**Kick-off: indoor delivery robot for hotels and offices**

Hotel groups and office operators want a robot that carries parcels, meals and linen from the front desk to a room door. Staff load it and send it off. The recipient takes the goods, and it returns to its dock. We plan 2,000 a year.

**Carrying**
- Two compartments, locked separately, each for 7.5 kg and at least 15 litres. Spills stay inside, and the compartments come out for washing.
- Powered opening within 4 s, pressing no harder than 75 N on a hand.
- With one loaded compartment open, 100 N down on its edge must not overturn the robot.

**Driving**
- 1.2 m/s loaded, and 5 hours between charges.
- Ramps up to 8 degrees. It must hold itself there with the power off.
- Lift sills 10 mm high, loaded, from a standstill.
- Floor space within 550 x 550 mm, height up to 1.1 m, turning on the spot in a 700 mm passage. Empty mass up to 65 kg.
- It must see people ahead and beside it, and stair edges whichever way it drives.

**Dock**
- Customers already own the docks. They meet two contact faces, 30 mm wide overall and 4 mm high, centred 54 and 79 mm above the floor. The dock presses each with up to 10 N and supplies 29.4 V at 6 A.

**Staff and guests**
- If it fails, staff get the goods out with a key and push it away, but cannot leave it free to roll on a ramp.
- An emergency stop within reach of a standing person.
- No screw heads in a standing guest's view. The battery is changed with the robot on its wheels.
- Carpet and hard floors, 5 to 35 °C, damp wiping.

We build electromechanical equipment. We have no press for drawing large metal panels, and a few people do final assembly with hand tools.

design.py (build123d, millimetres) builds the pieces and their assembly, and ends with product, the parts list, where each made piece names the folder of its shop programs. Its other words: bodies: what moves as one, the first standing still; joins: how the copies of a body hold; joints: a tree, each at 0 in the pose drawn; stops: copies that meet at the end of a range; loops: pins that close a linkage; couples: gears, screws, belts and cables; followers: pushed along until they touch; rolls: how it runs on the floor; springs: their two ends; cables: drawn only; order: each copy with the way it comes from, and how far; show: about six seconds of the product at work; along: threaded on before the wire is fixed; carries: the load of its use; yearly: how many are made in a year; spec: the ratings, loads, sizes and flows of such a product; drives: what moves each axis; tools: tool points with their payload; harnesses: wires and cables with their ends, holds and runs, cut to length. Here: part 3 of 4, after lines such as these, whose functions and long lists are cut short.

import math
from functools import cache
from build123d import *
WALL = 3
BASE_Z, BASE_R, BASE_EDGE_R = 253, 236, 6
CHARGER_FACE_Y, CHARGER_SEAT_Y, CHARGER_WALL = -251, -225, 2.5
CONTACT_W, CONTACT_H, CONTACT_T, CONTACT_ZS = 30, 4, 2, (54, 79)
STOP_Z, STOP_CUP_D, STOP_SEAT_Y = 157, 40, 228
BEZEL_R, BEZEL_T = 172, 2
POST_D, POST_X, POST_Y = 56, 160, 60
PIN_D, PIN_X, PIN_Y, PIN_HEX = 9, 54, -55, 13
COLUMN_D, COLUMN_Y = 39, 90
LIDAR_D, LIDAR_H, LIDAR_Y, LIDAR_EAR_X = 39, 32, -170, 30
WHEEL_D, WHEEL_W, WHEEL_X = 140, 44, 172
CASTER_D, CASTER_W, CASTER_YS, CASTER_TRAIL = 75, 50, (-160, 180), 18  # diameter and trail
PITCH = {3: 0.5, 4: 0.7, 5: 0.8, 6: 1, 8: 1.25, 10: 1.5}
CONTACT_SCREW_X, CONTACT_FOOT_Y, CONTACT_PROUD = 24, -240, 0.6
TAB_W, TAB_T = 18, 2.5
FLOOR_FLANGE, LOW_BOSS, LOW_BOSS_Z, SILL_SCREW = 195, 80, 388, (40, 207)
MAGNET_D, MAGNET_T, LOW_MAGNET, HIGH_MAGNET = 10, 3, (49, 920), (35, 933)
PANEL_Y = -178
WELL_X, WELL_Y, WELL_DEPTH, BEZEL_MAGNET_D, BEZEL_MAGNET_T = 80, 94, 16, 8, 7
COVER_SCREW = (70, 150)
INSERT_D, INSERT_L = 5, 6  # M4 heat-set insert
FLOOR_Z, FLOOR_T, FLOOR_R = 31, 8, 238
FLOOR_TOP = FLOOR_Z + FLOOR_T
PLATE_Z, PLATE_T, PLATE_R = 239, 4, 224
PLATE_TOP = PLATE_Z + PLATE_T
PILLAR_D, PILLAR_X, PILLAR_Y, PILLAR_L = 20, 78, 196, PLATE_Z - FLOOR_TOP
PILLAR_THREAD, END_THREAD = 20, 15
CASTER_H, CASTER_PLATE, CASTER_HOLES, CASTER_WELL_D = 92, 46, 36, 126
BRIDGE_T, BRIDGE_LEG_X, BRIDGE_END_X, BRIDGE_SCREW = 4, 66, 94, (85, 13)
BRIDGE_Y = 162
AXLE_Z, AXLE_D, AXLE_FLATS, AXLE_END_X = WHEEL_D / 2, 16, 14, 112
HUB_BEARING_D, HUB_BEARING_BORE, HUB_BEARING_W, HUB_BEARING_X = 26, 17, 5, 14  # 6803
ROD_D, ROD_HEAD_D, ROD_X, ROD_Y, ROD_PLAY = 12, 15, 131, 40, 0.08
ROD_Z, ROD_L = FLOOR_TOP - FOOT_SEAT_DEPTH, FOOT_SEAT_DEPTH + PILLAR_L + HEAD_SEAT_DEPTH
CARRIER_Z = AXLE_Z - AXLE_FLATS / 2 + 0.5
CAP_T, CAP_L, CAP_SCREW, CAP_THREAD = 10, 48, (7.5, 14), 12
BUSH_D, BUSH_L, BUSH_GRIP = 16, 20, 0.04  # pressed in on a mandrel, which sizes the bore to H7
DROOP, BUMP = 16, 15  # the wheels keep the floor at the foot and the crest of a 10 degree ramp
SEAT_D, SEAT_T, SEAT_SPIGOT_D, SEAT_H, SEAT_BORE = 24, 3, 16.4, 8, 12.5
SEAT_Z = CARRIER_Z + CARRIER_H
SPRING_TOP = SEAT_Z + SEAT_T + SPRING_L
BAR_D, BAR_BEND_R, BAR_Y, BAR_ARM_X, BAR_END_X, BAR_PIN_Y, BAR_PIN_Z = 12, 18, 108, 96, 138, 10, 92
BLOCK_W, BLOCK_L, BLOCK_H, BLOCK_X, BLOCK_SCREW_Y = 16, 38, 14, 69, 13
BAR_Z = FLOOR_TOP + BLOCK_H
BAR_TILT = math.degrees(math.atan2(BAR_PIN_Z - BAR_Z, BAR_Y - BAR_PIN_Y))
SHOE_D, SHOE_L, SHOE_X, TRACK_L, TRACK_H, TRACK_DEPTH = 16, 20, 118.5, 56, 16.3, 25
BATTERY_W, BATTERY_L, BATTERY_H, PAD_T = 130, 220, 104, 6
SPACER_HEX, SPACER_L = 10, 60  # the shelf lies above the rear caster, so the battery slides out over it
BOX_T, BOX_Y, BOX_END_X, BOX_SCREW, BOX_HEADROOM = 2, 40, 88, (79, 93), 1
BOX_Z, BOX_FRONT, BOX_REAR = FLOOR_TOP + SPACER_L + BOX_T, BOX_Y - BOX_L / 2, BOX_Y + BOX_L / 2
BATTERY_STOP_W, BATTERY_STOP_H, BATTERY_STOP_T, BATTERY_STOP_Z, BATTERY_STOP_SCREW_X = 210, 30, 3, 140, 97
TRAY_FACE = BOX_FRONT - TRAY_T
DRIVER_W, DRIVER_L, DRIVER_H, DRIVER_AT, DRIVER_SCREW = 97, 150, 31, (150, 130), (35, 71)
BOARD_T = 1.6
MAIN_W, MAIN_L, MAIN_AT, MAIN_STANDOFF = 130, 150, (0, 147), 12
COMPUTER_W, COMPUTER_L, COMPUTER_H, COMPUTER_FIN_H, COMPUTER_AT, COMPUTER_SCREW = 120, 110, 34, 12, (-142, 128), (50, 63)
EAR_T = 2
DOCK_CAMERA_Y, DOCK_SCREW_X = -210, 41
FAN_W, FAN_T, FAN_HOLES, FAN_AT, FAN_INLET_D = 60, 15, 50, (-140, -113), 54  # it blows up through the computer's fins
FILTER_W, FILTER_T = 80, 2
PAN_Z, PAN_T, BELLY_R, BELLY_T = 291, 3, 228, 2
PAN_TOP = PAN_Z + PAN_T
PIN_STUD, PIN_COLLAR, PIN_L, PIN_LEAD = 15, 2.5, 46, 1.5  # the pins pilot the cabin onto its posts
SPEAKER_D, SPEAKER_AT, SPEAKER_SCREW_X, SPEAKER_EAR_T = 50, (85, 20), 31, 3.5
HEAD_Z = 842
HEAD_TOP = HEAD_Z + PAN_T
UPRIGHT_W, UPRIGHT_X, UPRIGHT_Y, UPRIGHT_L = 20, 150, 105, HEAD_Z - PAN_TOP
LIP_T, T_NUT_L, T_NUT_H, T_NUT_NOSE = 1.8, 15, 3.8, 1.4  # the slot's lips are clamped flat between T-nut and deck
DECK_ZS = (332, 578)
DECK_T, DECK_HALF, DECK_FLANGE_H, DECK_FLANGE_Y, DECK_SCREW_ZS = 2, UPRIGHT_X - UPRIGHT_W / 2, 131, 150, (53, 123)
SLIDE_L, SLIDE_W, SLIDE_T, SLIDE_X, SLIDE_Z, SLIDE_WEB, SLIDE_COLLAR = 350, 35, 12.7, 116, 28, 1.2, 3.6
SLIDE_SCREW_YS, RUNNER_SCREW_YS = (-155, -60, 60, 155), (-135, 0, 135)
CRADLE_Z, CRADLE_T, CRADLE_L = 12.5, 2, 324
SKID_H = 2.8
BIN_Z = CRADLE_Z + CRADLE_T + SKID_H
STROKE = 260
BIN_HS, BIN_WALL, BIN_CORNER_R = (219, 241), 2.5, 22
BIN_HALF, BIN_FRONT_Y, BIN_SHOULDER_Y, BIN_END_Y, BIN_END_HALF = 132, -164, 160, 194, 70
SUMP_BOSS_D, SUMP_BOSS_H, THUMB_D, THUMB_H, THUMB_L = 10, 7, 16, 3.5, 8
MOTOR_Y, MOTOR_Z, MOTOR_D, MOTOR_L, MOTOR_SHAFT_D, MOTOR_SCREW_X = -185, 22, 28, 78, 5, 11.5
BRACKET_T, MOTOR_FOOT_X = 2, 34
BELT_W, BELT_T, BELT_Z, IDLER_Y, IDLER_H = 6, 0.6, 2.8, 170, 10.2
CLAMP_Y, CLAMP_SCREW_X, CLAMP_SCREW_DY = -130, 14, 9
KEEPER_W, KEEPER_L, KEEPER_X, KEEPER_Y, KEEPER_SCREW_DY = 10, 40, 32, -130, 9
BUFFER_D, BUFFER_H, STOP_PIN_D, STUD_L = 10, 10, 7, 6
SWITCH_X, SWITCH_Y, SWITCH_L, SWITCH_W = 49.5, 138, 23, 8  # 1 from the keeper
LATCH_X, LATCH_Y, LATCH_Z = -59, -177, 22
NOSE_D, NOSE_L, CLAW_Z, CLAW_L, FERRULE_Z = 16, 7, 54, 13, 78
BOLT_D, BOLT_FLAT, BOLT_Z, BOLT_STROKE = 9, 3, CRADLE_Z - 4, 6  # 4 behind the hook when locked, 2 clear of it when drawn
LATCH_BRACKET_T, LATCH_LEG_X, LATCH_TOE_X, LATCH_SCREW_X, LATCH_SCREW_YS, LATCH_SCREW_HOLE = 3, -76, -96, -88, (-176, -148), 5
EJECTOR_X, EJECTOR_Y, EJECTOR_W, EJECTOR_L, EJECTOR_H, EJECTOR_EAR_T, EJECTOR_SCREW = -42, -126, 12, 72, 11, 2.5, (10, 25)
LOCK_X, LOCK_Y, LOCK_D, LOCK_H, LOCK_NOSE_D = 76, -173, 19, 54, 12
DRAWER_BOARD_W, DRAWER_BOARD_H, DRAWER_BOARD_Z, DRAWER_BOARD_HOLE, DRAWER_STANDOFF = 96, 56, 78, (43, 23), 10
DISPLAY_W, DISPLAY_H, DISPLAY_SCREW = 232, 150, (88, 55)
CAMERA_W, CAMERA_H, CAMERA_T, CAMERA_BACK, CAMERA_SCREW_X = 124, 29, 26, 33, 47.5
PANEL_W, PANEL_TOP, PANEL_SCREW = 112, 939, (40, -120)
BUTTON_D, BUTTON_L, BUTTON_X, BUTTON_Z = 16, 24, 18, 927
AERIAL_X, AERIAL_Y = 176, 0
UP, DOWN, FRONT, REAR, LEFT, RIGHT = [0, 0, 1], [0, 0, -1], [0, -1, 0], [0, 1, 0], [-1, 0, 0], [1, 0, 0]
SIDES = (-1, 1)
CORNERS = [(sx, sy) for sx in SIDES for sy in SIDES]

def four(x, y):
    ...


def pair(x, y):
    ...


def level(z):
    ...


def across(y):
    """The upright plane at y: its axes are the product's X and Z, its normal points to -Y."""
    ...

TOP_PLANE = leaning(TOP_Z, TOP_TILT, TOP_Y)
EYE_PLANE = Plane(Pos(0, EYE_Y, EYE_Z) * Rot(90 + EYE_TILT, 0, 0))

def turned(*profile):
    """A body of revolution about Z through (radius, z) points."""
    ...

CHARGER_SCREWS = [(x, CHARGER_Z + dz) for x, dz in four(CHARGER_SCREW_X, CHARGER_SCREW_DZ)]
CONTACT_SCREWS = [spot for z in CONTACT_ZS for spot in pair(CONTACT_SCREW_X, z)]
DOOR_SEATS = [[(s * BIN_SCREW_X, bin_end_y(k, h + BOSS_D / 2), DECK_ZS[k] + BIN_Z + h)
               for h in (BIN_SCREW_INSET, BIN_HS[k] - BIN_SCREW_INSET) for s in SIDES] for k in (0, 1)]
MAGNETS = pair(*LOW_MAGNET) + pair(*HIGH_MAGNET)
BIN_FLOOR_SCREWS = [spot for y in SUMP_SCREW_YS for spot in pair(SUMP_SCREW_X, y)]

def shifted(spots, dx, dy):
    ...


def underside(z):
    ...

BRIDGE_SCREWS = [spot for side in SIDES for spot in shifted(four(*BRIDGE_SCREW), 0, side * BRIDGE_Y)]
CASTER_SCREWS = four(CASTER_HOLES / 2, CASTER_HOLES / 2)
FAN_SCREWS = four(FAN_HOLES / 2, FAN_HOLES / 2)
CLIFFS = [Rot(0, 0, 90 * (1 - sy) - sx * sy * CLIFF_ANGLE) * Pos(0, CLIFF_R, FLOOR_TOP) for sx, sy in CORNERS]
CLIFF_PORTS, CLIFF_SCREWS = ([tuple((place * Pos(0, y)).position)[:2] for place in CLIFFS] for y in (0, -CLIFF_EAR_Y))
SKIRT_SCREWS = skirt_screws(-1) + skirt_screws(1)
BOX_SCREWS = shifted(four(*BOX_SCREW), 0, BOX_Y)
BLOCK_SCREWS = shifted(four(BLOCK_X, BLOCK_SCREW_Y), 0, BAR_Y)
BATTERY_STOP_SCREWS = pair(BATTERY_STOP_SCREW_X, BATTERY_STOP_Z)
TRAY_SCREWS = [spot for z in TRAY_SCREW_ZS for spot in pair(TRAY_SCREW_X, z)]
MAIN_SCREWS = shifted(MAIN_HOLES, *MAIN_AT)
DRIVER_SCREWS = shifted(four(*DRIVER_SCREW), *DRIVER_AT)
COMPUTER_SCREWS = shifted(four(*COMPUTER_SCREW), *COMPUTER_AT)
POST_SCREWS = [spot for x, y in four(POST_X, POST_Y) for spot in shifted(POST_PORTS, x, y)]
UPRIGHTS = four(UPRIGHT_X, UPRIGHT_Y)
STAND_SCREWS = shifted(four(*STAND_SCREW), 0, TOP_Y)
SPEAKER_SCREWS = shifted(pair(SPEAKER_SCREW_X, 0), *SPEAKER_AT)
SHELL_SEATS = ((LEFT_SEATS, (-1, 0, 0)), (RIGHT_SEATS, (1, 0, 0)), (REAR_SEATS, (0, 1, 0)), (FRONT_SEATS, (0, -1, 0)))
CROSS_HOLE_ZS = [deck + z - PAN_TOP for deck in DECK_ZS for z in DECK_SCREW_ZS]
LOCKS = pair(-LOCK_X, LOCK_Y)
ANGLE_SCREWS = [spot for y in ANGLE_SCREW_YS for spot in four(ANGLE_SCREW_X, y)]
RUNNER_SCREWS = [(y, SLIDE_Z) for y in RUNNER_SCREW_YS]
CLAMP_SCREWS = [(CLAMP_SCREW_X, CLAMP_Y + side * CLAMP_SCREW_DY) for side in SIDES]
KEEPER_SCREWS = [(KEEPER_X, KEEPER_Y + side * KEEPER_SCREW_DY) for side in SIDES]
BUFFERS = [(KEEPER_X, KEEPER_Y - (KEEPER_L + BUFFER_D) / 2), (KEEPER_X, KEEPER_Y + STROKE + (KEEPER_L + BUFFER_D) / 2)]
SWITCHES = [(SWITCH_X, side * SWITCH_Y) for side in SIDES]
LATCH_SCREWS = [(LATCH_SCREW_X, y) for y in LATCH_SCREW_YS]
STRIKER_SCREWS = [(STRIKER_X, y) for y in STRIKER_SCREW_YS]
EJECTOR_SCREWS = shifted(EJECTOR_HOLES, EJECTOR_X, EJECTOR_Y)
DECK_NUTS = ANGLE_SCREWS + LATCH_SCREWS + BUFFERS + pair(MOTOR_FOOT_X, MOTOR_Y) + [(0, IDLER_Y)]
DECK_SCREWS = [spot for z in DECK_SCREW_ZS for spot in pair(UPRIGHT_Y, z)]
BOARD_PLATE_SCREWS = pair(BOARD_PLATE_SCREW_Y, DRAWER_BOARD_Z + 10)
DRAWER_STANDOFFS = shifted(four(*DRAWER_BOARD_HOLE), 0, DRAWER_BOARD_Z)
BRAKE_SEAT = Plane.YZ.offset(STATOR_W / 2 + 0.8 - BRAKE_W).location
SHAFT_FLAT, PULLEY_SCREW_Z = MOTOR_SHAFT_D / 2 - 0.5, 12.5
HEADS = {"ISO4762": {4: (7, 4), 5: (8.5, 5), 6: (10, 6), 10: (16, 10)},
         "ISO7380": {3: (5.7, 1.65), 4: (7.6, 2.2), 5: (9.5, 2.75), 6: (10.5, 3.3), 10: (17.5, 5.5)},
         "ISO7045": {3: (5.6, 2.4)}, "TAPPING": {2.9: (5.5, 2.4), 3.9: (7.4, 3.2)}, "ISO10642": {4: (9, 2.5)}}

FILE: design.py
@cache
def screw(name):
    """A standard screw; its origin is the middle of the face that bears."""
    kind, size = name.split()[:2]
    d, length = map(float, size.lstrip("M").split("x"))
    head, high = HEADS[kind][d] if kind in HEADS else (d, 0)
    crown = {"ISO4026": [(d / 2, 0)], "ISO10642": [(d / 2, -high), (head / 2, 0)],
             "ISO4762": [(d / 2, 0), (head / 2, 0), (head / 2, high)]}.get(
        kind, [(d / 2, 0), (head / 2, 0), (head / 2, 0.25 * high), (0.4 * head, 0.7 * high), (0.25 * head, high)])
    with BuildPart() as part:
        add(turned((0, -length), (d / 2, -length), *crown, (0, crown[-1][1])))
        with BuildSketch(level(crown[-1][1])):
            RegularPolygon(0.32 * d, 6)
        extrude(amount=-0.4 * d, mode=Mode.SUBTRACT)
    return part.part


# ---------------------------------------------------------------- where each copy lies
def on(plane, spots):
    return [plane.location * Pos(*spot) for spot in spots]


def in_each(frames, places):
    return [frame * place for frame in frames for place in places]


def under(plane, spots):
    return in_each(on(plane, spots), [Rot(180, 0, 0)])


def seat_screws(seats, way, grip):
    return [Plane(Vector(seat) - Vector(way) * grip, z_dir=-Vector(way)).location for seat in seats]


HOME = [Location()]
WHEEL_SIDES = [Rot(0, 0, 180), Location()]
CASTERS = [Pos(0, y, 0) for y in CASTER_YS]
DECKS = [Pos(0, 0, z) for z in DECK_ZS]
RODS = four(ROD_X, ROD_Y)
AXLES = in_each(WHEEL_SIDES, [Pos(WHEEL_X, 0, AXLE_Z)])
CAP_Z = AXLE_Z - AXLE_FLATS / 2 - CAP_T
MAIN_Y = BOX_FRONT - MAIN_STANDOFF
SLIDES = in_each(DECKS, in_each(WHEEL_SIDES, [Pos(SLIDE_X, 0, SLIDE_Z) * Rot(0, -90, 0)]))
LATCHES = in_each(DECKS, [Pos(LATCH_X, LATCH_Y, LATCH_Z)])
EJECTORS = in_each(DECKS, [Pos(EJECTOR_X, EJECTOR_Y, 0)])
BOARD_PLATE_X = DECK_HALF - DECK_T - BRACKET_T
DRAWER_BOARD_X = BOARD_PLATE_X + DRAWER_STANDOFF
STOP_PLANE = Plane((0, STOP_SEAT_Y, STOP_Z), x_dir=(1, 0, 0), z_dir=(0, 1, 0))
BOX_SIDE_X = BATTERY_W / 2 + 1.5 * BOX_T

# Tie mounts: what they stick on, where, and the way they face
MOUNTS = {
    **{name: ("Floor plate-1", (x, y, FLOOR_TOP), UP) for name, x, y in (("wheel -1", -15, -35), ("wheel 1", 52, -62), ("crossing", 34, -62))},
    **{f"{name} {way[0]}": ("Battery box-1", (way[0] * BOX_SIDE_X, y, 182), way) for name, y in (("near", 0), ("far", 105))
       for way in (LEFT, RIGHT)},
    **{name: ("Top plate-1", (x, y, PLATE_Z), DOWN) for name, x, y in (
        ("lidar", -80, -150), ("dock", -105, -165), ("bus", 105, -105), ("head front", 88, -75), ("head", 88, 15), ("data foot", -180, -30))},
    **{f"{name} {k}": (f"Drawer deck-{k + 1}", (x, y, z), UP) for k, z in enumerate(DECK_ZS)
       for name, x, y in (("front", 93, -50), ("rear", 93, 50), ("motor", 70, -155))},
    **{name: ("Head deck-1", (x, y, HEAD_TOP), UP) for name, x, y in (
        ("riser", 115, 60), ("turn", 58, 20), ("buttons", 50, -85), ("data", -95, 25), ("camera", -55, -60), ("aerial -1", -130, -10),
        ("aerial 1", 130, -10))},
    "charging": ("Front skirt-1", (14, CHARGER_SEAT_Y + WALL, 183), REAR),
    "tape": ("Front skirt-1", (-30, CHARGER_SEAT_Y + WALL, 168), REAR),
    "skirt tail": ("Caster bridge-1", (34, -150, CASTER_H + BRIDGE_T), UP),
    **{f"cliff {name}": ("Floor plate-1", (x, y, FLOOR_TOP), UP) for name, x, y in (
        ("root", -22, -76), ("spine", 8, 0), ("tail", 0, 55), ("-1 -1", -101, -118), ("1 -1", 101, -118), ("-1 1", -108, 112), ("1 1", 108, 112))},
    **{f"tray {side}": ("Top plate-1", (side * 74, -60, PLATE_Z), DOWN) for side in (-1, 1)},  # hold the leads clear of the tray's edge
}
RISERS = [(-POST_X, POST_Y), (POST_X, POST_Y), (POST_X, -POST_Y)]
GROMMETS = (("Top plate-1", PLATE_TOP, RISERS), ("Cabin floor-1", PAN_TOP, RISERS), ("Head deck-1", HEAD_TOP, RISERS[:2]))

# Self-clinching nuts give thin sheet a full thread: their pieces and places, by size
CLINCHED = {
    3: {"Electronics tray-1": under(across(BOX_FRONT), DRIVER_SCREWS),
        "Cabin floor-1": under(level(PAN_Z), SPEAKER_SCREWS),
        **{f"Drawer deck-{k}": under(level(z - DECK_T), SWITCHES + EJECTOR_SCREWS) for k, z in enumerate(DECK_ZS, 1)}},
    4: {"Battery box-1": under(across(BOX_FRONT + BOX_T), TRAY_SCREWS) + on(across(BOX_REAR - BOX_T), BATTERY_STOP_SCREWS),
        "Electronics tray-1": under(across(BOX_FRONT), COMPUTER_SCREWS),
        "Cabin floor-1": under(level(PAN_Z), pair(*SILL_SCREW)),
        "Head deck-1": under(level(HEAD_Z), pair(*PANEL_SCREW) + STAND_SCREWS),
        "Screen stand-1": under(TOP_PLANE.offset(-WELL_DEPTH - BRACKET_T), four(WELL_X, WELL_Y)),
        **{f"Drawer deck-{k}": under(level(z - DECK_T), DECK_NUTS) + on(Plane.YZ.offset(DECK_HALF), shifted(BOARD_PLATE_SCREWS, 0, z))
           for k, z in enumerate(DECK_ZS, 1)},
        **{f"Cradle-{k}": in_each(WHEEL_SIDES, under(Plane.YZ.offset(SLIDE_X - SLIDE_T - CRADLE_T), shifted(RUNNER_SCREWS, 0, z)))
           for k, z in enumerate(DECK_ZS, 1)}},
}

PLACES = {
    "Floor plate": [Pos(0, 0, FLOOR_Z)],
    "Caster bridge": in_each(WHEEL_SIDES, [Pos(0, BRIDGE_Y, FLOOR_TOP)]),
    "Caster plate": CASTERS,
    "Caster fork": CASTERS,
    "Caster wheels": in_each(CASTERS, [Pos(0, -CASTER_TRAIL, CASTER_D / 2)]),
    "Caster screw": in_each(CASTERS, on(level(CASTER_H + BRIDGE_T), CASTER_SCREWS)),
    "Bridge screw": on(level(FLOOR_TOP + BRIDGE_T), BRIDGE_SCREWS),
    "Pillar": on(level(FLOOR_TOP), four(PILLAR_X, PILLAR_Y)),
    "Pillar foot screw": on(underside(FLOOR_Z), four(PILLAR_X, PILLAR_Y)),
    "Pillar top screw": on(level(PLATE_TOP), four(PILLAR_X, PILLAR_Y)),
    "Wheel carrier": in_each(WHEEL_SIDES, [Pos(ROD_X, 0, CARRIER_Z)]),
    "Bush": [Pos(x, y, z) for z in (CARRIER_Z + 0.5, SEAT_Z - BUSH_L - 0.5) for x, y in RODS],
    "Hub motor stator": AXLES,
    "Hub motor rotor": AXLES,
    "Hub brake": in_each(AXLES, [BRAKE_SEAT]),
    "Hub bearing": in_each(AXLES, [Plane.YZ.offset(x).location for x in (-HUB_BEARING_X - HUB_BEARING_W, HUB_BEARING_X)]),
    "Tyre": AXLES,
    "Axle cap": on(level(CAP_Z), pair(ROD_X, 0)),
    "Axle cap screw": in_each(on(Plane.XY, pair(ROD_X, 0)), on(underside(CAP_Z), four(*CAP_SCREW))),
    "Guide rod": on(level(ROD_Z), RODS),
    "Droop buffer": on(level(FLOOR_TOP), RODS),

    "Bump ring": on(level(SEAT_Z + SEAT_H + BUMP), RODS),
    "Spring seat": on(level(SEAT_Z), RODS),
    "Upper spring seat": under(level(SPRING_TOP + SEAT_T), RODS),
    "Spring": on(level(SEAT_Z + SEAT_T), RODS),
    "Rod foot screw": on(underside(FLOOR_Z), RODS),
    "Rod top screw": on(level(PLATE_TOP), RODS),
    "Anti-roll bar": [Pos(0, BAR_Y, BAR_Z) * Rot(-BAR_TILT, 0, 0)],
    "Bar shoe": [Plane((side * SHOE_X, BAR_PIN_Y, BAR_PIN_Z), z_dir=(side, 0, 0)).location for side in SIDES],
    "Bar block": under(level(BAR_Z), pair(BLOCK_X, BAR_Y)) + on(level(BAR_Z), pair(BLOCK_X, BAR_Y)),
    "Bar block screw": on(level(BAR_Z + BLOCK_H), BLOCK_SCREWS),
    "Fan filter": on(level(FLOOR_Z - FILTER_T), [FAN_AT]),
    "Fan": on(level(FLOOR_TOP), [FAN_AT]),
    "Fan screw": on(level(FLOOR_TOP + FAN_T), shifted(FAN_SCREWS, *FAN_AT)),
    "Cliff sensor": CLIFFS,
    "Cliff sensor screw": on(level(FLOOR_TOP + EAR_T), CLIFF_SCREWS),
    "Shelf spacer": on(level(FLOOR_TOP), BOX_SCREWS),
    "Battery shelf": [Pos(0, BOX_Y, BOX_Z - BOX_T)],
    "Battery": [Pos(0, BOX_Y, BOX_Z)],
    "Battery pad": [across(y).location * Pos(0, BATTERY_STOP_Z) for y in (BOX_FRONT + PAD_T, BOX_REAR)],
    "Battery box": [Pos(0, BOX_Y, BOX_Z)],
    "Box screw": on(level(BOX_Z + BOX_T), BOX_SCREWS),
    "Battery stop": on(across(BOX_REAR + BATTERY_STOP_T), [(0, BATTERY_STOP_Z)]),
    "Battery stop screw": under(across(BOX_REAR + BATTERY_STOP_T), BATTERY_STOP_SCREWS),
    "Electronics tray": [across(BOX_FRONT).location],
    "Tray screw": on(across(TRAY_FACE), TRAY_SCREWS),
    "Main standoff": on(across(BOX_FRONT), MAIN_SCREWS),
    "Main board": on(across(MAIN_Y), [MAIN_AT]),
    "Main board screw": on(across(MAIN_Y - BOARD_T), MAIN_SCREWS),
    "Wheel driver": on(across(TRAY_FACE), [DRIVER_AT]),
    "Driver screw": on(across(TRAY_FACE - 3), DRIVER_SCREWS),
    "Top plate": [Pos(0, 0, PLATE_Z)],
    "Post": on(level(PLATE_TOP), four(POST_X, POST_Y)),
    "Post foot screw": on(underside(PLATE_Z), POST_SCREWS),
    "Post top screw": on(level(PAN_TOP), POST_SCREWS),
    "Column": [Pos(0, COLUMN_Y, PLATE_TOP)],
    "Column screw": on(underside(PLATE_Z), [(0, COLUMN_Y)]),
    "Computer": on(across(TRAY_FACE), [COMPUTER_AT]),
    "Computer screw": on(across(TRAY_FACE - EAR_T), COMPUTER_SCREWS),
    "Dock camera": [Pos(0, DOCK_CAMERA_Y, PLATE_Z)],
    "Dock camera screw": under(level(PLATE_Z - EAR_T), pair(DOCK_SCREW_X, DOCK_CAMERA_Y)),
    "Front skirt": HOME,
    "Rear skirt": HOME,
    "Skirt foot screw": under(level(FLOOR_Z - TAB_T), SKIRT_SCREWS),
    "Charging plate": HOME,
    "Contact": on(across(CONTACT_FOOT_Y + CONTACT_T), [(0, z) for z in CONTACT_ZS]),
    "Contact screw": seat_screws([(x, CONTACT_FOOT_Y, z) for x, z in CONTACT_SCREWS], (0, -1, 0), CONTACT_T),
    "Charging plate screw": seat_screws([(x, CHARGER_SEAT_Y, z) for x, z in CHARGER_SCREWS], (0, -1, 0), WALL),
    "Light tape": HOME,
    "Light diffuser": HOME,
    "Rear strip": [Rot(0, 0, 180)],
    "Emergency stop button": [STOP_PLANE.location],
    "Stop button nut": [STOP_PLANE.offset(-WALL).location],
    "Base cover": HOME,
    "Dock window": HOME,
    "Cover screw": on(level(BASE_Z - 0.2), pair(*COVER_SCREW)),
    "Deck mat": [Pos(0, 0, BASE_Z)],
    "Pin": on(level(BASE_Z), pair(PIN_X, PIN_Y)),
    "Lidar": [Pos(0, LIDAR_Y, BASE_Z)],
    "Lidar screw": on(level(BASE_Z + 2), pair(LIDAR_EAR_X, LIDAR_Y)),
    "Cabin floor": HOME,
    "Belly cover": [Pos(0, 0, PAN_Z - BELLY_T)],
    "Upright": on(level(PAN_TOP), UPRIGHTS),
    "Upright foot screw": on(underside(PAN_Z), UPRIGHTS),
    "Upright top screw": on(level(HEAD_TOP), UPRIGHTS),
    "Drawer deck": DECKS,
    "Deck screw": in_each(DECKS, in_each(WHEEL_SIDES, under(Plane.YZ.offset(DECK_HALF - DECK_T), DECK_SCREWS))),
    "T-nut": [Plane((sx * (DECK_HALF + LIP_T), sy * UPRIGHT_Y, PAN_TOP + z), x_dir=REAR, z_dir=(-sx, 0, 0)).location
              for sx, sy in CORNERS for z in CROSS_HOLE_ZS],
    "Slide angle": in_each(DECKS, WHEEL_SIDES),
    "Angle screw": in_each(DECKS, on(level(BRACKET_T), ANGLE_SCREWS)),
    "Slide rail": SLIDES,
    "Slide runner": SLIDES,
    "Slide screw": in_each(SLIDES, under(level(-BRACKET_T), [(0, y) for y in SLIDE_SCREW_YS])),
    "Runner screw": in_each(SLIDES, under(level(SLIDE_T - SLIDE_WEB), [(0, y) for y in RUNNER_SCREW_YS])),
    "Cradle": DECKS,
    "Motor bracket": in_each(DECKS, [Pos(0, MOTOR_Y, 0)]),
    "Motor bracket screw": in_each(DECKS, on(level(BRACKET_T), pair(MOTOR_FOOT_X, MOTOR_Y))),
    "Gearmotor": in_each(DECKS, [Pos(0, MOTOR_Y, MOTOR_Z)]),
    "Motor shaft": in_each(DECKS, [Pos(0, MOTOR_Y, MOTOR_Z)]),
    "Motor screw": in_each(DECKS, on(underside(MOTOR_Z - BRACKET_T), pair(MOTOR_SCREW_X, MOTOR_Y))),
    "Drive pulley": in_each(DECKS, [Pos(0, MOTOR_Y, 0)]),
    "Pulley set screw": in_each(DECKS, on(across(MOTOR_Y - SHAFT_FLAT - 5), [(0, PULLEY_SCREW_Z)])),
    "Idler shaft": in_each(DECKS, [Pos(0, IDLER_Y, 0)]),
    "Idler pulley": in_each(DECKS, [Pos(0, IDLER_Y, 0)]),
    "Belt": DECKS,
    "Belt clamp": in_each(DECKS, [Pos(0, CLAMP_Y, 0)]),
    "Clamp screw": in_each(DECKS, on(level(CRADLE_Z + CRADLE_T), CLAMP_SCREWS)),
    "Keeper": in_each(DECKS, [Pos(KEEPER_X, KEEPER_Y, CRADLE_Z - KEEPER_W)]),
    "Keeper screw": in_each(DECKS, on(level(CRADLE_Z + CRADLE_T), KEEPER_SCREWS)),
    "Stop pin": in_each(DECKS, on(Plane.XY, BUFFERS)),
    "Drawer buffer": in_each(DECKS, on(Plane.XY, BUFFERS)),
    "End switch": in_each(DECKS, on(Plane.XY, SWITCHES)),
    "Switch screw": in_each(DECKS, on(level(SWITCH_W), SWITCHES)),
    "Striker": in_each(DECKS, [Pos(0, 0, CRADLE_Z - KEEPER_W)]),
    "Striker screw": in_each(DECKS, on(level(CRADLE_Z + CRADLE_T), STRIKER_SCREWS)),
    "Latch bracket": DECKS,
    "Latch solenoid": LATCHES,
    "Latch bolt": LATCHES,
    "Release claw": LATCHES,
    "Latch nut": in_each(LATCHES, [Pos(0, 0, -LATCH_BRACKET_T)]),
    "Latch screw": in_each(DECKS, on(level(LATCH_BRACKET_T), LATCH_SCREWS)),
    "Ejector": EJECTORS,
    "Ejector plunger": EJECTORS,
    "Ejector screw": in_each(DECKS, on(level(EJECTOR_EAR_T), EJECTOR_SCREWS)),
    "Release lock": on(level(HEAD_TOP), LOCKS),
    "Lock core": on(level(HEAD_TOP), LOCKS),
    "Lock plug": on(level(HEAD_TOP), LOCKS),
    "Lock nut": on(level(HEAD_Z), LOCKS),
    "Board plate": in_each(DECKS, [Plane.YZ.offset(BOARD_PLATE_X).location]),
    "Board plate screw": in_each(DECKS, under(Plane.YZ.offset(BOARD_PLATE_X), BOARD_PLATE_SCREWS)),
    "Drawer standoff": in_each(DECKS, on(Plane.YZ.offset(BOARD_PLATE_X), DRAWER_STANDOFFS)),
    "Drawer board": in_each(DECKS, on(Plane.YZ.offset(DRAWER_BOARD_X), [(0, DRAWER_BOARD_Z)])),
    "Drawer board screw": in_each(DECKS, on(Plane.YZ.offset(DRAWER_BOARD_X + BOARD_T), DRAWER_STANDOFFS)),
    "Lower bin": [DECKS[0] * Pos(0, 0, BIN_Z)],
    "Upper bin": [DECKS[1] * Pos(0, 0, BIN_Z)],
    "Bin insert": in_each(DECKS, under(level(BIN_Z - SKID_H), BIN_FLOOR_SCREWS)),
    "Bin screw": in_each(DECKS, under(level(CRADLE_Z), BIN_FLOOR_SCREWS)),
    "Lower front": HOME,
    "Upper front": HOME,
    "Front screw": seat_screws(DOOR_SEATS[0] + DOOR_SEATS[1], (0, 1, 0), BIN_WALL + 0.15),
    "Screw cap": seat_screws(DOOR_SEATS[0] + DOOR_SEATS[1], (0, 1, 0), BIN_WALL + 0.15),
    "Head deck": HOME,
    "Speaker": on(level(PAN_TOP), [SPEAKER_AT]),
    "Speaker screw": on(level(PAN_TOP + SPEAKER_EAR_T), SPEAKER_SCREWS),
    "Aerial": on(level(HEAD_TOP), pair(AERIAL_X, AERIAL_Y)),
    "Camera bracket": HOME,
    "Depth camera": [EYE_PLANE.offset(-CAMERA_BACK).location],
    "Camera screw": under(EYE_PLANE.offset(-CAMERA_BACK - BRACKET_T), pair(CAMERA_SCREW_X, 0)),
    "Service button": on(across(PANEL_Y), [(-BUTTON_X, BUTTON_Z)]),
    "Key switch": on(across(PANEL_Y), [(BUTTON_X, BUTTON_Z)]),
    "Service button nut": on(across(PANEL_Y + BRACKET_T), pair(BUTTON_X, BUTTON_Z)),
    "Screen stand": HOME,
    "Head screw": on(level(HEAD_TOP + BRACKET_T), pair(*PANEL_SCREW) + STAND_SCREWS),
    "Display": [TOP_PLANE.location],
    "Display screw": under(TOP_PLANE.offset(-WELL_DEPTH - BRACKET_T), four(*DISPLAY_SCREW)),
    "Left shell": HOME,
    "Right shell": HOME,
    "Door surround": HOME,
    "Sill screw": on(level(PAN_TOP + TAB_T), pair(*SILL_SCREW)),
    "Front shell": HOME,
    "Camera window": [EYE_PLANE.offset(-WALL - BEZEL_T).location],
    "Shell screw": [place for seats, way in SHELL_SEATS for place in seat_screws(seats, way, PAN_T)],
    "Top cap": HOME,
    "Cap screw": on(TOP_PLANE.offset(WALL - WELL_DEPTH), four(WELL_X, WELL_Y)),
    "Bezel": [TOP_PLANE.offset(-BEZEL_T).location],
    "Bezel magnet": under(TOP_PLANE.offset(-BEZEL_T), four(WELL_X, WELL_Y)),
    **{f"M{d} clinch nut": sum(hosts.values(), []) for d, hosts in CLINCHED.items()},
    "Riser grommet": [Pos(x, y, z) for _, z, spots in GROMMETS for x, y in spots],
    "Lidar grommet": [Pos(0, LIDAR_Y, PLATE_TOP)],
    "Release grommet": on(level(DECK_ZS[1]), LOCKS[:1]),
    "Tie mount": [Plane(at, z_dir=way).location for _, at, way in MOUNTS.values()],
    "Hatch": HOME,
    "Magnet": on(across(PANEL_Y), MAGNETS),
}

# ---------------------------------------------------------------- the product
WHITE, DARK, BLACK = "#f1f2f5 paint", "dark grey paint", "black plastic"
STEEL, SHEET, ALU_SHEET, ALU_BAR, PROFILE = "mild steel S235", "steel DC01", "aluminium 5052-H32", "aluminium 6061-T6", "aluminium 6063-T6"
WHEELS, ENDS, DRAWERS = ("left", "right"), ("front", "rear"), ("lower", "upper")

HUB_MOTOR = ("hub servo motor 5.5 inch 24 V 150 W 5 N m with two ball bearings, Hall sensors, 1024-line encoder "
             "and spring-applied brake 5 N m")
CASTER = "twin-wheel swivel plate caster 75 mm with ball bearings, 400 N"
SLIDE = "ball-bearing drawer slide 350 mm, three-quarter extension, side mount, 35 kg a pair"
GEARMOTOR = "planetary gear motor 28 mm 24 V 12 W 19:1 150 rpm 0.4 N m with Hall encoder and suppression capacitors"
IDLER = "GT2 idler pulley 20 teeth with ball bearings, on a shaft with M4 stud"
LATCH = ("tubular solenoid bolt 26 x 52, 24 V 12 W at 50% duty, stroke 6 mm, with conical pole, bevelled nose, "
         "1.5 N return spring and claw for a release cable")
RELEASE = "key-operated emergency release lock with M12 nose and 3 mm Bowden cable"
EJECTOR = "spring ejector with flange, stroke 20 mm, 20 to 28 N"

MADE = {
    "Floor plate": (STEEL, "black paint"), "Top plate": (STEEL, DARK), "Caster bridge": (STEEL, "zinc steel"),
    "Pillar": (ALU_BAR, "aluminium"), "Wheel carrier": (ALU_BAR, "aluminium"), "Axle cap": ("structural steel S355", "zinc steel"),
    "Guide rod": ("steel C45", "steel"), "Spring seat": ("acetal (POM)", "white plastic"), "Spring": ("spring steel", "blackened steel"),
    "Upper spring seat": ("acetal (POM)", "white plastic"), "Anti-roll bar": ("structural steel S355", "zinc steel"),
    "Battery shelf": (SHEET, "zinc steel"), "Battery stop": (STEEL, "zinc steel"), "Board plate": (ALU_SHEET, "aluminium"),
    "Battery box": (SHEET, DARK), "Electronics tray": (ALU_SHEET, "aluminium"), "Main board": ("FR4", "green"),
    "Drawer board": ("FR4", "green"),
    "Post": (PROFILE, "black paint"), "Column": (ALU_BAR, "aluminium"), "Pin": ("free-cutting steel 11SMnPb30", "blackened steel"),
    "Front skirt": ("ABS", WHITE), "Rear skirt": ("ABS", WHITE), "Base cover": ("ABS", WHITE), "Deck mat": ("PC", "#4a4d55 plastic"),
    "Charging plate": ("PC-ABS V0", WHITE), "Contact": ("brass C260", "nickel"), "Dock window": ("acrylic", BLACK),
    "Light diffuser": ("PC", "#ffe866 plastic"), "Rear strip": ("PC", "#a39c9c plastic"),
    "Cabin floor": (ALU_SHEET, "aluminium"), "Belly cover": ("ABS", BLACK), "Upright": (PROFILE, "aluminium"),
    "Head deck": (ALU_SHEET, "aluminium"),
    "Drawer deck": (SHEET, "light grey paint"), "Motor bracket": (SHEET, "zinc steel"), "Belt clamp": (ALU_BAR, "aluminium"),
    "Keeper": (STEEL, "zinc steel"), "Slide angle": (SHEET, "zinc steel"), "Cradle": (ALU_SHEET, "aluminium"),
    "Striker": (STEEL, "zinc steel"), "Latch bracket": (STEEL, "zinc steel"),
    "Lower bin": ("ABS", "#d5d8dc plastic"), "Upper bin": ("ABS", "#d5d8dc plastic"), "Lower front": ("ABS", WHITE),
    "Upper front": ("ABS", WHITE),
    "Camera bracket": (SHEET, "zinc steel"), "Screen stand": (SHEET, "zinc steel"),
    "Left shell": ("ABS", WHITE), "Right shell": ("ABS", WHITE), "Door surround": ("ABS", WHITE), "Front shell": ("ABS", WHITE),
    "Camera window": ("acrylic", BLACK), "Top cap": ("ABS", WHITE), "Hatch": ("ABS", WHITE), "Bezel": ("acrylic", "#b4b5b9 plastic"),
}

SCREWS = {
    "ISO4762 M10x25 with nylon patch": ["Pillar foot screw"],
    "ISO7380 M10x20 with nylon patch": ["Pillar top screw"],
    "ISO4762 M6x20 with nylon patch": ["Axle cap screw"],
    "ISO4762 M6x16 with nylon patch": ["Rod foot screw", "Upright top screw", "Box screw"],
    "ISO7380 M6x16 with nylon patch": ["Rod top screw", "Column screw", "Upright foot screw"],
    "ISO4762 M5x10 with nylon patch": ["Bridge screw"],
    "ISO7380 M5x10 with nylon patch": ["Caster screw"],
    "ISO4762 M5x12 with nylon patch": ["Post foot screw", "Post top screw"],
    "ISO4762 M5x35 with nylon patch": ["Bar block screw"],
    "ISO7380 M5x12 with nylon patch": ["Deck screw"],
    "ISO4762 M4x8 with nylon patch": ["Cap screw"],
    "ISO7380 M4x6 with nylon patch": ["Slide screw", "Runner screw", "Angle screw"],
    "ISO7380 M4x8 with nylon patch": ["Tray screw", "Skirt foot screw", "Camera screw", "Head screw", "Sill screw", "Computer screw",
                                      "Motor bracket screw", "Board plate screw", "Battery stop screw", "Clamp screw", "Keeper screw",
                                      "Striker screw", "Latch screw", "Cliff sensor screw"],
    "ISO7380 M4x20": ["Fan screw"],
    "ISO10642 M4x16": ["Cover screw"],
    "ISO7045 M3x6 with nylon patch": ["Main board screw", "Motor screw", "Drawer board screw", "Display screw", "Dock camera screw"],
    "ISO7045 M3x8 with nylon patch": ["Driver screw", "Ejector screw", "Speaker screw"],
    "ISO7380 M3x12 with nylon patch": ["Switch screw"],
    "ISO7380 M3x16 with nylon patch": ["Lidar screw"],
    "ISO4026 M3x5 with nylon patch": ["Pulley set screw"],
    "TAPPING 3.9x13": ["Charging plate screw", "Front screw", "Shell screw"],
    "TAPPING 2.9x9.5": ["Contact screw"],
}


def thread(d, start, end, male=False, pitch=None):
    return {"male": male, "d": d, "pitch": pitch or PITCH[d], "from": list(start), "to": list(end)}


def threads(spots, d, z0, z1):
    return [thread(d, (x, y, z0), (x, y, z1)) for x, y in spots]


def unit(name, finish, material, grams, **more):
    return {"bought": name, "finish": finish, "material": material, "grams": grams, **more}


PIECES = {
    **{name: {"folder": name.lower().replace(" ", "_").replace("-", "_"), "material": material, "finish": finish} for name, (material, finish) in MADE.items()},
    **{name: {"bought": size} for size, names in SCREWS.items() for name in names},
    "Main standoff": {"bought": f"STANDOFF M3x{MAIN_STANDOFF}"},
    "Drawer standoff": {"bought": f"STANDOFF M3x{DRAWER_STANDOFF}"},
    **{f"M{d} clinch nut": {"bought": f"CLINCH M{d}"} for d in CLINCHED},
    "Bin insert": {"bought": f"INSERT M4x{INSERT_L}"},
    "Screw cap": unit("push-on cover cap for a 7.4 mm pan head", "#d5d8dc plastic", "PA6", 0.2),
    "Bin screw": unit("flat knurled thumb screw DIN 653 M4 x 8 with nylon patch", "stainless steel", "stainless steel 304", 6,
                      threads=[thread(4, (0, 0, 0), (0, 0, -THUMB_L), True)]),
    "T-nut": unit("T-slot nut M5 x 15 for slot 6, with spring ball", "zinc steel", "steel", 4, threads=threads([(0, 0)], 5, T_NUT_NOSE, -T_NUT_H)),
    "Magnet": {"bought": f"MAGNET {MAGNET_D}x{MAGNET_T}"},
    "Bezel magnet": {"bought": f"MAGNET {BEZEL_MAGNET_D}x{BEZEL_MAGNET_T}"},
    "Hub motor stator": unit(HUB_MOTOR, "steel", "steel", 1400),
    "Hub motor rotor": unit(HUB_MOTOR, "black paint", "aluminium", 1000),
    "Hub brake": unit(HUB_MOTOR, "blackened steel", "steel", 365),
    "Hub bearing": unit(HUB_MOTOR, "steel", "steel", 8),
    "Tyre": unit(HUB_MOTOR, "black rubber", "rubber", 300),
    "Caster plate": unit(CASTER, "zinc steel", "steel", 120, threads=threads(CASTER_SCREWS, 5, CASTER_H, CASTER_H - 5)),
    "Caster fork": unit(CASTER, "black paint", "steel", 80),
    "Caster wheels": unit(CASTER, BLACK, "PA6", 150),
    "Bush": unit("sintered bronze bush ISO 2795 12x16x20", "bronze", "sintered bronze", 12),
    "Droop buffer": unit("rubber buffer sleeve 20 x 12 x 8.5", "black rubber", "rubber", 2.3),
    "Bump ring": unit("rubber buffer sleeve 16 x 12 x 30", "black rubber", "rubber", 3),
    "Bar shoe": unit("polymer plain bush 12 x 16 x 20", "white plastic", "acetal (POM)", 2.5),
    "Bar block": unit("half of a split polymer pillow block, bore 12", BLACK, "PA6-GF30", 10),
    "Shelf spacer": unit("hexagon spacer M6 x 60, male and female", "zinc steel", "steel", 39,
                         threads=[thread(6, (0, 0, 0), (0, 0, -FLOOR_T), True), *threads([(0, 0)], 6, SPACER_L, SPACER_L - END_THREAD)]),
    "Fan filter": unit("mesh dust filter 80 x 80 with magnet frame", BLACK, "PVC", 15),
    "Cliff sensor": unit("multi-zone time-of-flight sensor, 90 degrees, 1 m, with CAN, 12 V 0.5 W", BLACK, "PC", 10),
    "Fan": unit("fan 60 x 60 x 15, 12 V 1.2 W", BLACK, "PBT-GF30", 40),
    "Battery": unit("lithium-ion battery pack 25.2 V 30 Ah with protection board (BMS) and thermistor", "#2456a6 plastic", "ABS", 5000),
    "Battery pad": unit("self-adhesive soft foam pad 110 x 25 x 9", "black foam", "foam", 2),  # drawn squeezed by a third
    "Wheel driver": unit("dual hub servo driver 24 V 2 x 15 A with CAN and stop input", "black paint", "aluminium", 430),
    "Computer": unit("fanless navigation computer 9-36 V 25 W with CAN", "dark grey paint", "aluminium", 650),
    "Dock camera": unit("infrared docking camera, USB 5 V 1.5 W", BLACK, "aluminium", 45),
    "Lidar": unit("time-of-flight lidar 25 m, 5 V 1.5 W", "#8d8c98 plastic", "PC", 46),
    "Depth camera": unit("stereo depth camera 124 x 29 x 26, USB 5 V 3 W", "aluminium", "aluminium", 116,
                         threads=threads(pair(CAMERA_SCREW_X, 0), 4, 0, 8)),
    "Display": unit("10.1 inch touch display with computer, Wi-Fi, 4G and amplifier, 12 V 12 W", "#1426c8 plastic", "aluminium", 720,
                    threads=threads(four(*DISPLAY_SCREW), 3, -WELL_DEPTH, 6 - WELL_DEPTH)),
    "Speaker": unit("loudspeaker 50 mm 4 ohm 3 W", BLACK, "ABS", 55),
    "Aerial": unit("self-adhesive blade antenna, Wi-Fi and 4G, with lead", BLACK, "ABS", 15),
    "Light tape": unit("self-adhesive LED tape, yellow, 10 mm wide, 12 V 5 W", "yellow plastic", "silicone", 18),
    "Emergency stop button": unit("emergency stop switch 22 mm, latching, 2 NC 30 V 3 A", "#c0161c plastic", "PA6", 35,
                                  threads=[thread(22, (0, 0, 0), (0, 0, -32), True, 1)]),
    "Stop button nut": unit("panel nut M22x1", "nickel", "brass", 5, threads=[thread(22, (0, 0, 0), (0, 0, -3), pitch=1)]),
    "Service button": unit("momentary push switch 16 mm, normally open, 36 V 3 A", "#f2c200 plastic", "PA6", 10,
                           threads=[thread(BUTTON_D, (0, 0, 0), (0, 0, -BUTTON_L), True, 1)]),
    "Key switch": unit("key switch 16 mm, on and off, key free in both, 36 V 5 A", "stainless steel", "stainless steel 304", 22,
                       threads=[thread(BUTTON_D, (0, 0, 0), (0, 0, -BUTTON_L), True, 1)]),
    **{name: unit(f"panel nut M{d}x1", "nickel", "brass", 3, threads=[thread(d, (0, 0, 0), (0, 0, -3), pitch=1)])
       for name, d in (("Service button nut", BUTTON_D), ("Latch nut", NOSE_D), ("Lock nut", LOCK_NOSE_D))},
    "Slide rail": unit(SLIDE, "zinc steel", "steel", 220, threads=threads([(0, y) for y in SLIDE_SCREW_YS], 4, 0, SLIDE_COLLAR)),
    "Slide runner": unit(SLIDE, "zinc steel", "steel", 140),
    "Gearmotor": unit(GEARMOTOR, "steel", "steel", 190, threads=threads(pair(MOTOR_SCREW_X, 0), 3, 0, 6)),
    "Motor shaft": unit(GEARMOTOR, "steel", "steel", 8),
    "Drive pulley": unit("GT2 pulley 20 teeth, bore 5", "aluminium", "aluminium", 6,
                         threads=[thread(3, (0, -8, PULLEY_SCREW_Z), (0, -SHAFT_FLAT, PULLEY_SCREW_Z))]),
    "Idler shaft": unit(IDLER, "steel", "steel", 4, threads=[thread(4, (0, 0, 0), (0, 0, -STUD_L), True)]),
    "Idler pulley": unit(IDLER, "aluminium", "aluminium", 3),
    "Belt": unit("toothed belt GT2 750 x 6", "black rubber", "rubber", 6),
    "Stop pin": unit("steel stop pin 7 x 10 with M4 stud", "steel", "steel", 3, threads=[thread(4, (0, 0, 0), (0, 0, -STUD_L), True)]),
    "Drawer buffer": unit("rubber buffer sleeve 10 x 7 x 10", "black rubber", "rubber", 0.5),
    "End switch": unit("inductive proximity sensor 8 x 8 x 23, range 2.5 mm, NPN, 24 V", BLACK, "PBT-GF30", 6),
    "Riser grommet": unit("push-in rubber grommet for a 28 mm hole", "black rubber", "rubber", 1),
    "Lidar grommet": unit("push-in rubber grommet for a 16 mm hole", "black rubber", "rubber", 0.6),
    "Release grommet": unit("push-in rubber grommet for a 10 mm hole", "black rubber", "rubber", 0.3),
    "Tie mount": unit("self-adhesive cable tie mount 13 x 13", "white plastic", "PA6", 0.5),
    "Latch solenoid": unit(LATCH, "zinc steel", "steel", 170, threads=[thread(NOSE_D, (0, 0, 0), (0, 0, -NOSE_L), True, 1)]),
    "Latch bolt": unit(LATCH, "steel", "steel", 28),
    "Release claw": unit(LATCH, "brass", "brass", 8),
    "Ejector": unit(EJECTOR, BLACK, "PA6-GF30", 18),
    "Ejector plunger": unit(EJECTOR, "steel", "steel", 8),
    "Release lock": unit(RELEASE, "nickel", "brass", 70, threads=[thread(LOCK_NOSE_D, (0, 0, 0), (0, 0, -NOSE_L), True, 1)]),
    "Lock core": unit(RELEASE, "nickel", "brass", 25),
    "Lock plug": unit(RELEASE, "brass", "brass", 13),
}
PIECES["Light diffuser"]["folder"] = PIECES["Rear strip"]["folder"] = "light_strip"
PIECES["Upper spring seat"]["folder"] = "spring_seat"
PIECES["Pin"]["threads"] = [thread(4, (0, 0, -PIN_STUD), (0, 0, -4), True)]
PIECES["Top plate"]["threads"] = threads(pair(PIN_X, PIN_Y), 4, PLATE_T, 0)


def copies(name, piece=None):
    piece = piece or screw(PIECES[name]["bought"])
    return [place * piece for place in PLACES[name]]


def every(*names):
    return [f"{name}-{k + 1}" for name in names for k in range(len(PLACES[name]))]


def share(k, *names, of=2):
    """The copies that belong to the k-th of several like sub-assemblies."""
    return [copy for name in names for each in [len(PLACES[name]) // of] for copy in every(name)[k * each:(k + 1) * each]]


def put(what, way, travel=40):
    return {"put": every(what) if isinstance(what, str) else what, "from": list(way), "travel": travel}


def aside(name, first, *steps, way=UP, travel=250):
    return [{"group": name, "steps": [{"put": first}, *steps]}, put(["@" + name], way, travel)]


GROMMET_HOSTS = {**dict(zip(every("Riser grommet"), [host for host, _, spots in GROMMETS for _ in spots])),
                 "Lidar grommet-1": "Top plate-1", "Release grommet-1": "Drawer deck-2"}


def cable_holds(carrier):
    """The steps that put a piece's grommets and tie mounts on it."""
    grommets = [put([copy], UP, 60) for copy, host in GROMMET_HOSTS.items() if host == carrier]
    return grommets + [put([copy], way, 15) for copy, (host, _, way) in zip(every("Tie mount"), MOUNTS.values()) if host == carrier]


NUTS = [(copy, host, Plane(place).z_dir) for d, hosts in CLINCHED.items()
        for copy, (host, place) in zip(every(f"M{d} clinch nut"), [(host, place) for host, places in hosts.items() for place in places])]


def clinch(sheet):
    return [put([copy], way, 12) for copy, host, way in NUTS if host == sheet]


def nuts_in(sheet):
    return [copy for copy, host, _ in NUTS if host == sheet]


def caster_unit(k):
    steps = [put(share(k, "Caster plate", "Caster fork", "Caster wheels"), DOWN, 70), put(share(k, "Caster screw"), UP)]
    return aside(f"{ENDS[k]} caster", share(k, "Caster bridge"), *steps)


def suspension_steps(k):
    """The carrier slides onto the bar's end; each rod then goes down through it, against 26 N of its spring."""
    rods = [step for n in (2 * k, 2 * k + 1) for step in (
        *aside(f"rod unit {n + 1}", share(n, "Guide rod", of=4),
               *[put(share(n, name, of=4), DOWN, 180) for name in ("Upper spring seat", "Bump ring")]),
        put(share((n + 2) % 4, "Rod foot screw", of=4), DOWN, 60))]
    return [put(share(k, "Droop buffer"), UP, 80),
            *aside(f"{WHEELS[k]} carrier unit", share(k, "Wheel carrier"), put(share(k, "Bush", of=4), DOWN),
                   put(share(k + 2, "Bush", of=4), UP), way=[SIDES[k], 0, 0], travel=130),
            put(share(k, "Spring seat"), UP), put(share(k, "Spring"), UP), *rods]


def carriage_steps(k):
    """The slides are screwed to the cradle, and the angles to the slides, all from outside."""
    sides = [put(share(2 * k + n, *names, of=4), way) for n, way in enumerate((LEFT, RIGHT))
             for names in (("Slide rail", "Slide runner"), ("Runner screw",), ("Slide angle",), ("Slide screw",))]
    return aside(f"{DRAWERS[k]} carriage", share(k, "Cradle"), *clinch(f"Cradle-{k + 1}"), put(share(k, "Keeper", "Striker"), DOWN),
                 put(share(k, "Keeper screw", "Striker screw"), UP), *sides, travel=140)


def deck_unit(k):
    motor = aside(f"{DRAWERS[k]} motor unit", share(k, "Motor bracket"), put(share(k, "Gearmotor", "Motor shaft"), UP),
                  put(share(k, "Motor screw"), DOWN), put(share(k, "Drive pulley"), DOWN), put(share(k, "Pulley set screw"), FRONT), travel=140)
    board = aside(f"{DRAWERS[k]} board unit", share(k, "Board plate"), put(share(k, "Drawer standoff"), LEFT),
                  put(share(k, "Drawer board"), RIGHT), put(share(k, "Drawer board screw"), RIGHT), way=LEFT, travel=60)
    latch = [aside(f"{DRAWERS[k]} latch unit", share(k, "Latch bracket"), put(share(k, "Latch solenoid", "Latch bolt", "Release claw"), UP),
                   put(share(k, "Latch nut"), DOWN))[0], {"put": [f"@{DRAWERS[k]} latch unit"], "path": [[0, 0, BOLT_STROKE], [0, -80, 0]]}]
    return {"group": f"{DRAWERS[k]} deck unit", "steps": [
        {"put": share(k, "Drawer deck")}, *clinch(f"Drawer deck-{k + 1}"), put(share(k, "Idler shaft", "Idler pulley"), UP, 130), *motor,
        # The endless belt is looped over both pulleys while the motor's bracket is still loose
        {"put": share(k, "Belt"), "in_place": "wound"},
        *[put(share(k, *names), UP, 140) for names in (("Motor bracket screw",), ("Belt clamp",), ("Stop pin", "End switch"), ("Drawer buffer",),
                                                       ("Ejector", "Ejector plunger"), ("Switch screw", "Ejector screw"))],
        *cable_holds(f"Drawer deck-{k + 1}"), *carriage_steps(k), *latch, put(share(k, "Angle screw", "Clamp screw", "Latch screw"), UP, 140),
        *board, put(share(k, "Board plate screw"), LEFT)]}


def cabin_steps():
    """The decks are screwed from inside to T-nuts in the uprights; the frame then goes onto the posts as one."""
    def deck_screws(k, side):
        return put(share(2 * k + side, "Deck screw", of=4), [-SIDES[side], 0, 0])

    def uprights(side):
        return [step for n in (2 * side, 2 * side + 1)
                for step in aside(f"upright unit {n + 1}", share(n, "Upright", of=4), put(share(n, "T-nut", of=4), UP, UPRIGHT_L),
                                  way=[SIDES[side], 0, 0], travel=40)]

    floor = aside("floor unit", ["Cabin floor-1"], *clinch("Cabin floor-1"), put("Speaker", UP), put("Speaker screw", UP),
                  *cable_holds("Cabin floor-1"), way=DOWN, travel=130)
    return [deck_unit(0), deck_unit(1),
            *aside("cabin frame", ["@lower deck unit"], *uprights(0), deck_screws(0, 0),
                   put(["@upper deck unit"], RIGHT, 60), deck_screws(1, 0), *uprights(1), deck_screws(0, 1), deck_screws(1, 1),
                   *floor, put("Upright foot screw", DOWN), put("Belly cover", DOWN), travel=40),
            put("Post top screw", UP, 570)]


def bin_steps(k):
    """The thumb screws go in from below with the drawer run out; shut, its front bars the way to them."""
    name, front = DRAWERS[k].capitalize(), share(k, "Front screw", "Screw cap") + [f"{DRAWERS[k].capitalize()} front-1"]
    screws = [{"put": [copy], "aside": {piece: [0, STROKE, 0] for piece in front},
               "path": [[0, 0, -THUMB_L - 0.3], [0, BIN_END_Y - 10 - y, 0], [0, 0, THUMB_L], [0, 100, 0]]}
              for copy, (_, y) in zip(share(k, "Bin screw"), BIN_FLOOR_SCREWS)]
    return [*aside(f"{DRAWERS[k]} bin unit", [f"{name} bin-1"], put(share(k, "Bin insert"), DOWN), put(f"{name} front", REAR),
                   put(share(k, "Front screw"), FRONT), put(share(k, "Screw cap"), FRONT), way=REAR, travel=430), *screws]


SKIRT_DROP = 0.02  # a skirt leaves slightly downward, along the draft of its upper edge
SHELL_SCREWS = every("Shell screw")
ORDER = [
    {"put": ["Floor plate-1"]}, *caster_unit(0), *caster_unit(1), put("Bridge screw", UP, 70),
    put(every("Fan", "Cliff sensor"), UP, 70), put(every("Fan screw", "Cliff sensor screw"), UP, 70),
    *cable_holds("Floor plate-1"), *cable_holds("Caster bridge-1"),
    put(share(0, "Bar block"), UP, 70),
    *aside("bar unit", ["Anti-roll bar-1"], put(["Bar shoe-1"], LEFT), put(["Bar shoe-2"], RIGHT), travel=70),
    put(share(1, "Bar block"), UP, 70), put("Bar block screw", UP, 70), *suspension_steps(0), *suspension_steps(1),
    *[put(share(k, "Hub motor stator", "Hub motor rotor", "Hub brake", "Hub bearing", "Tyre"), DOWN, 150) for k in (0, 1)],
    put("Axle cap", DOWN, 70), put("Axle cap screw", DOWN, 80),
    put("Shelf spacer", UP, 210), put("Battery shelf", UP, 150),
    *aside("box", ["Battery box-1"], *clinch("Battery box-1"), *cable_holds("Battery box-1")), put("Box screw", UP, 160),

    *aside("tray", ["Electronics tray-1"], put("Main standoff", REAR), *clinch("Electronics tray-1"), put(["Battery pad-1"], REAR),
           put(every("Wheel driver", "Computer", "Main board"), FRONT), put(every("Driver screw", "Computer screw", "Main board screw"), FRONT)),
    put("Tray screw", FRONT, 170), put("Pillar", UP, 210), put("Pillar foot screw", DOWN, 60),
    *aside("top deck", ["Top plate-1"], put(every("Post", "Column"), UP), put(every("Post foot screw") + ["Column screw-1"], DOWN),
           put("Dock camera", DOWN), put("Dock camera screw", DOWN, 50), *cable_holds("Top plate-1"), travel=80),
    put(every("Pillar top screw", "Rod top screw"), UP, 80),
    *aside("cover unit", ["Base cover-1"], put("Dock window", REAR, 20), travel=100), put("Cover screw", UP, 60), put("Deck mat", UP, 50),
    put(every("Pin", "Lidar"), UP, 60), put("Lidar screw", UP, 60),
    *cabin_steps(),
    *aside("head frame", ["Head deck-1"], *clinch("Head deck-1"), *[put(share(k, "Release lock", "Lock core", "Lock plug"), UP) for k in (0, 1)],
           put("Lock nut", DOWN), travel=50), put("Upright top screw", UP, 50),
    put("Aerial", UP), *cable_holds("Head deck-1"),
    *aside("camera unit", ["Camera bracket-1"], put("Depth camera", EYE_PLANE.z_dir), put("Camera screw", -EYE_PLANE.z_dir),
           put(every("Service button", "Key switch"), FRONT, 50), put("Service button nut", REAR, 70), travel=60),
    put(every("Head screw")[:2], UP, 110),
    put("Left shell", LEFT, 150), put(SHELL_SCREWS[:4], RIGHT, 120), put("Right shell", RIGHT, 150), put(SHELL_SCREWS[4:8], LEFT, 120),
    put("Door surround", REAR, 260), put("Sill screw", UP, 250), put(SHELL_SCREWS[8:10], FRONT, 250),
    *aside("front shell unit", ["Front shell-1"], put("Camera window", -EYE_PLANE.z_dir), way=FRONT, travel=260),
    put(SHELL_SCREWS[10:12], REAR, 440), put(SHELL_SCREWS[12:], REAR, 250),
    *bin_steps(0), *bin_steps(1),
    *aside("screen unit", ["Screen stand-1"], *clinch("Screen stand-1"), put("Display", TOP_PLANE.z_dir),
           put("Display screw", -TOP_PLANE.z_dir, 20), travel=120), put(every("Head screw")[2:], UP, 140),
    put("Top cap", UP, 110), put("Cap screw", TOP_PLANE.z_dir),
    *aside("bezel unit", ["Bezel-1"], put("Bezel magnet", -TOP_PLANE.z_dir), way=TOP_PLANE.z_dir, travel=40),
    put("Battery", REAR, 350), aside("stop unit", ["Battery stop-1"], put(["Battery pad-2"], FRONT))[0],
    {"put": ["@stop unit"], "path": [[0, 15, 0], [330, 0, 0]]}, put("Battery stop screw", REAR, 120),
    *aside("front skirt unit", ["Charging plate-1"], put("Contact", REAR), put("Contact screw", REAR), put("Front skirt", REAR),
           put("Charging plate screw", REAR, 250), *cable_holds("Front skirt-1"),
           put("Light tape", FRONT, 250), put("Light diffuser", FRONT, 260), way=[0, -1, -SKIRT_DROP], travel=260),
    *aside("rear skirt unit", ["Rear skirt-1"], put("Emergency stop button", REAR, 60), put("Stop button nut", FRONT, 240),
           put("Rear strip", REAR, 260), way=[0, 1, -SKIRT_DROP], travel=260),
    put("Skirt foot screw", DOWN), put("Fan filter", DOWN, 20),
    *aside("hatch unit", ["Hatch-1"], put("Magnet", REAR), way=FRONT, travel=100),
]

BODIES = {"chassis": ["Floor plate-1"]}
JOINTS, STOPS, LOOPS, COUPLES, DRIVES, SPRINGS, CORDS, FOLLOWERS = [], [], [], [], [], [], [], []


def axis_of(name, kind, parent, body, members, at, axis, **more):
    BODIES[body] = members
    JOINTS.append({"name": name, "type": kind, "on": parent, "moves": body, "at": at, "axis": axis, **more})
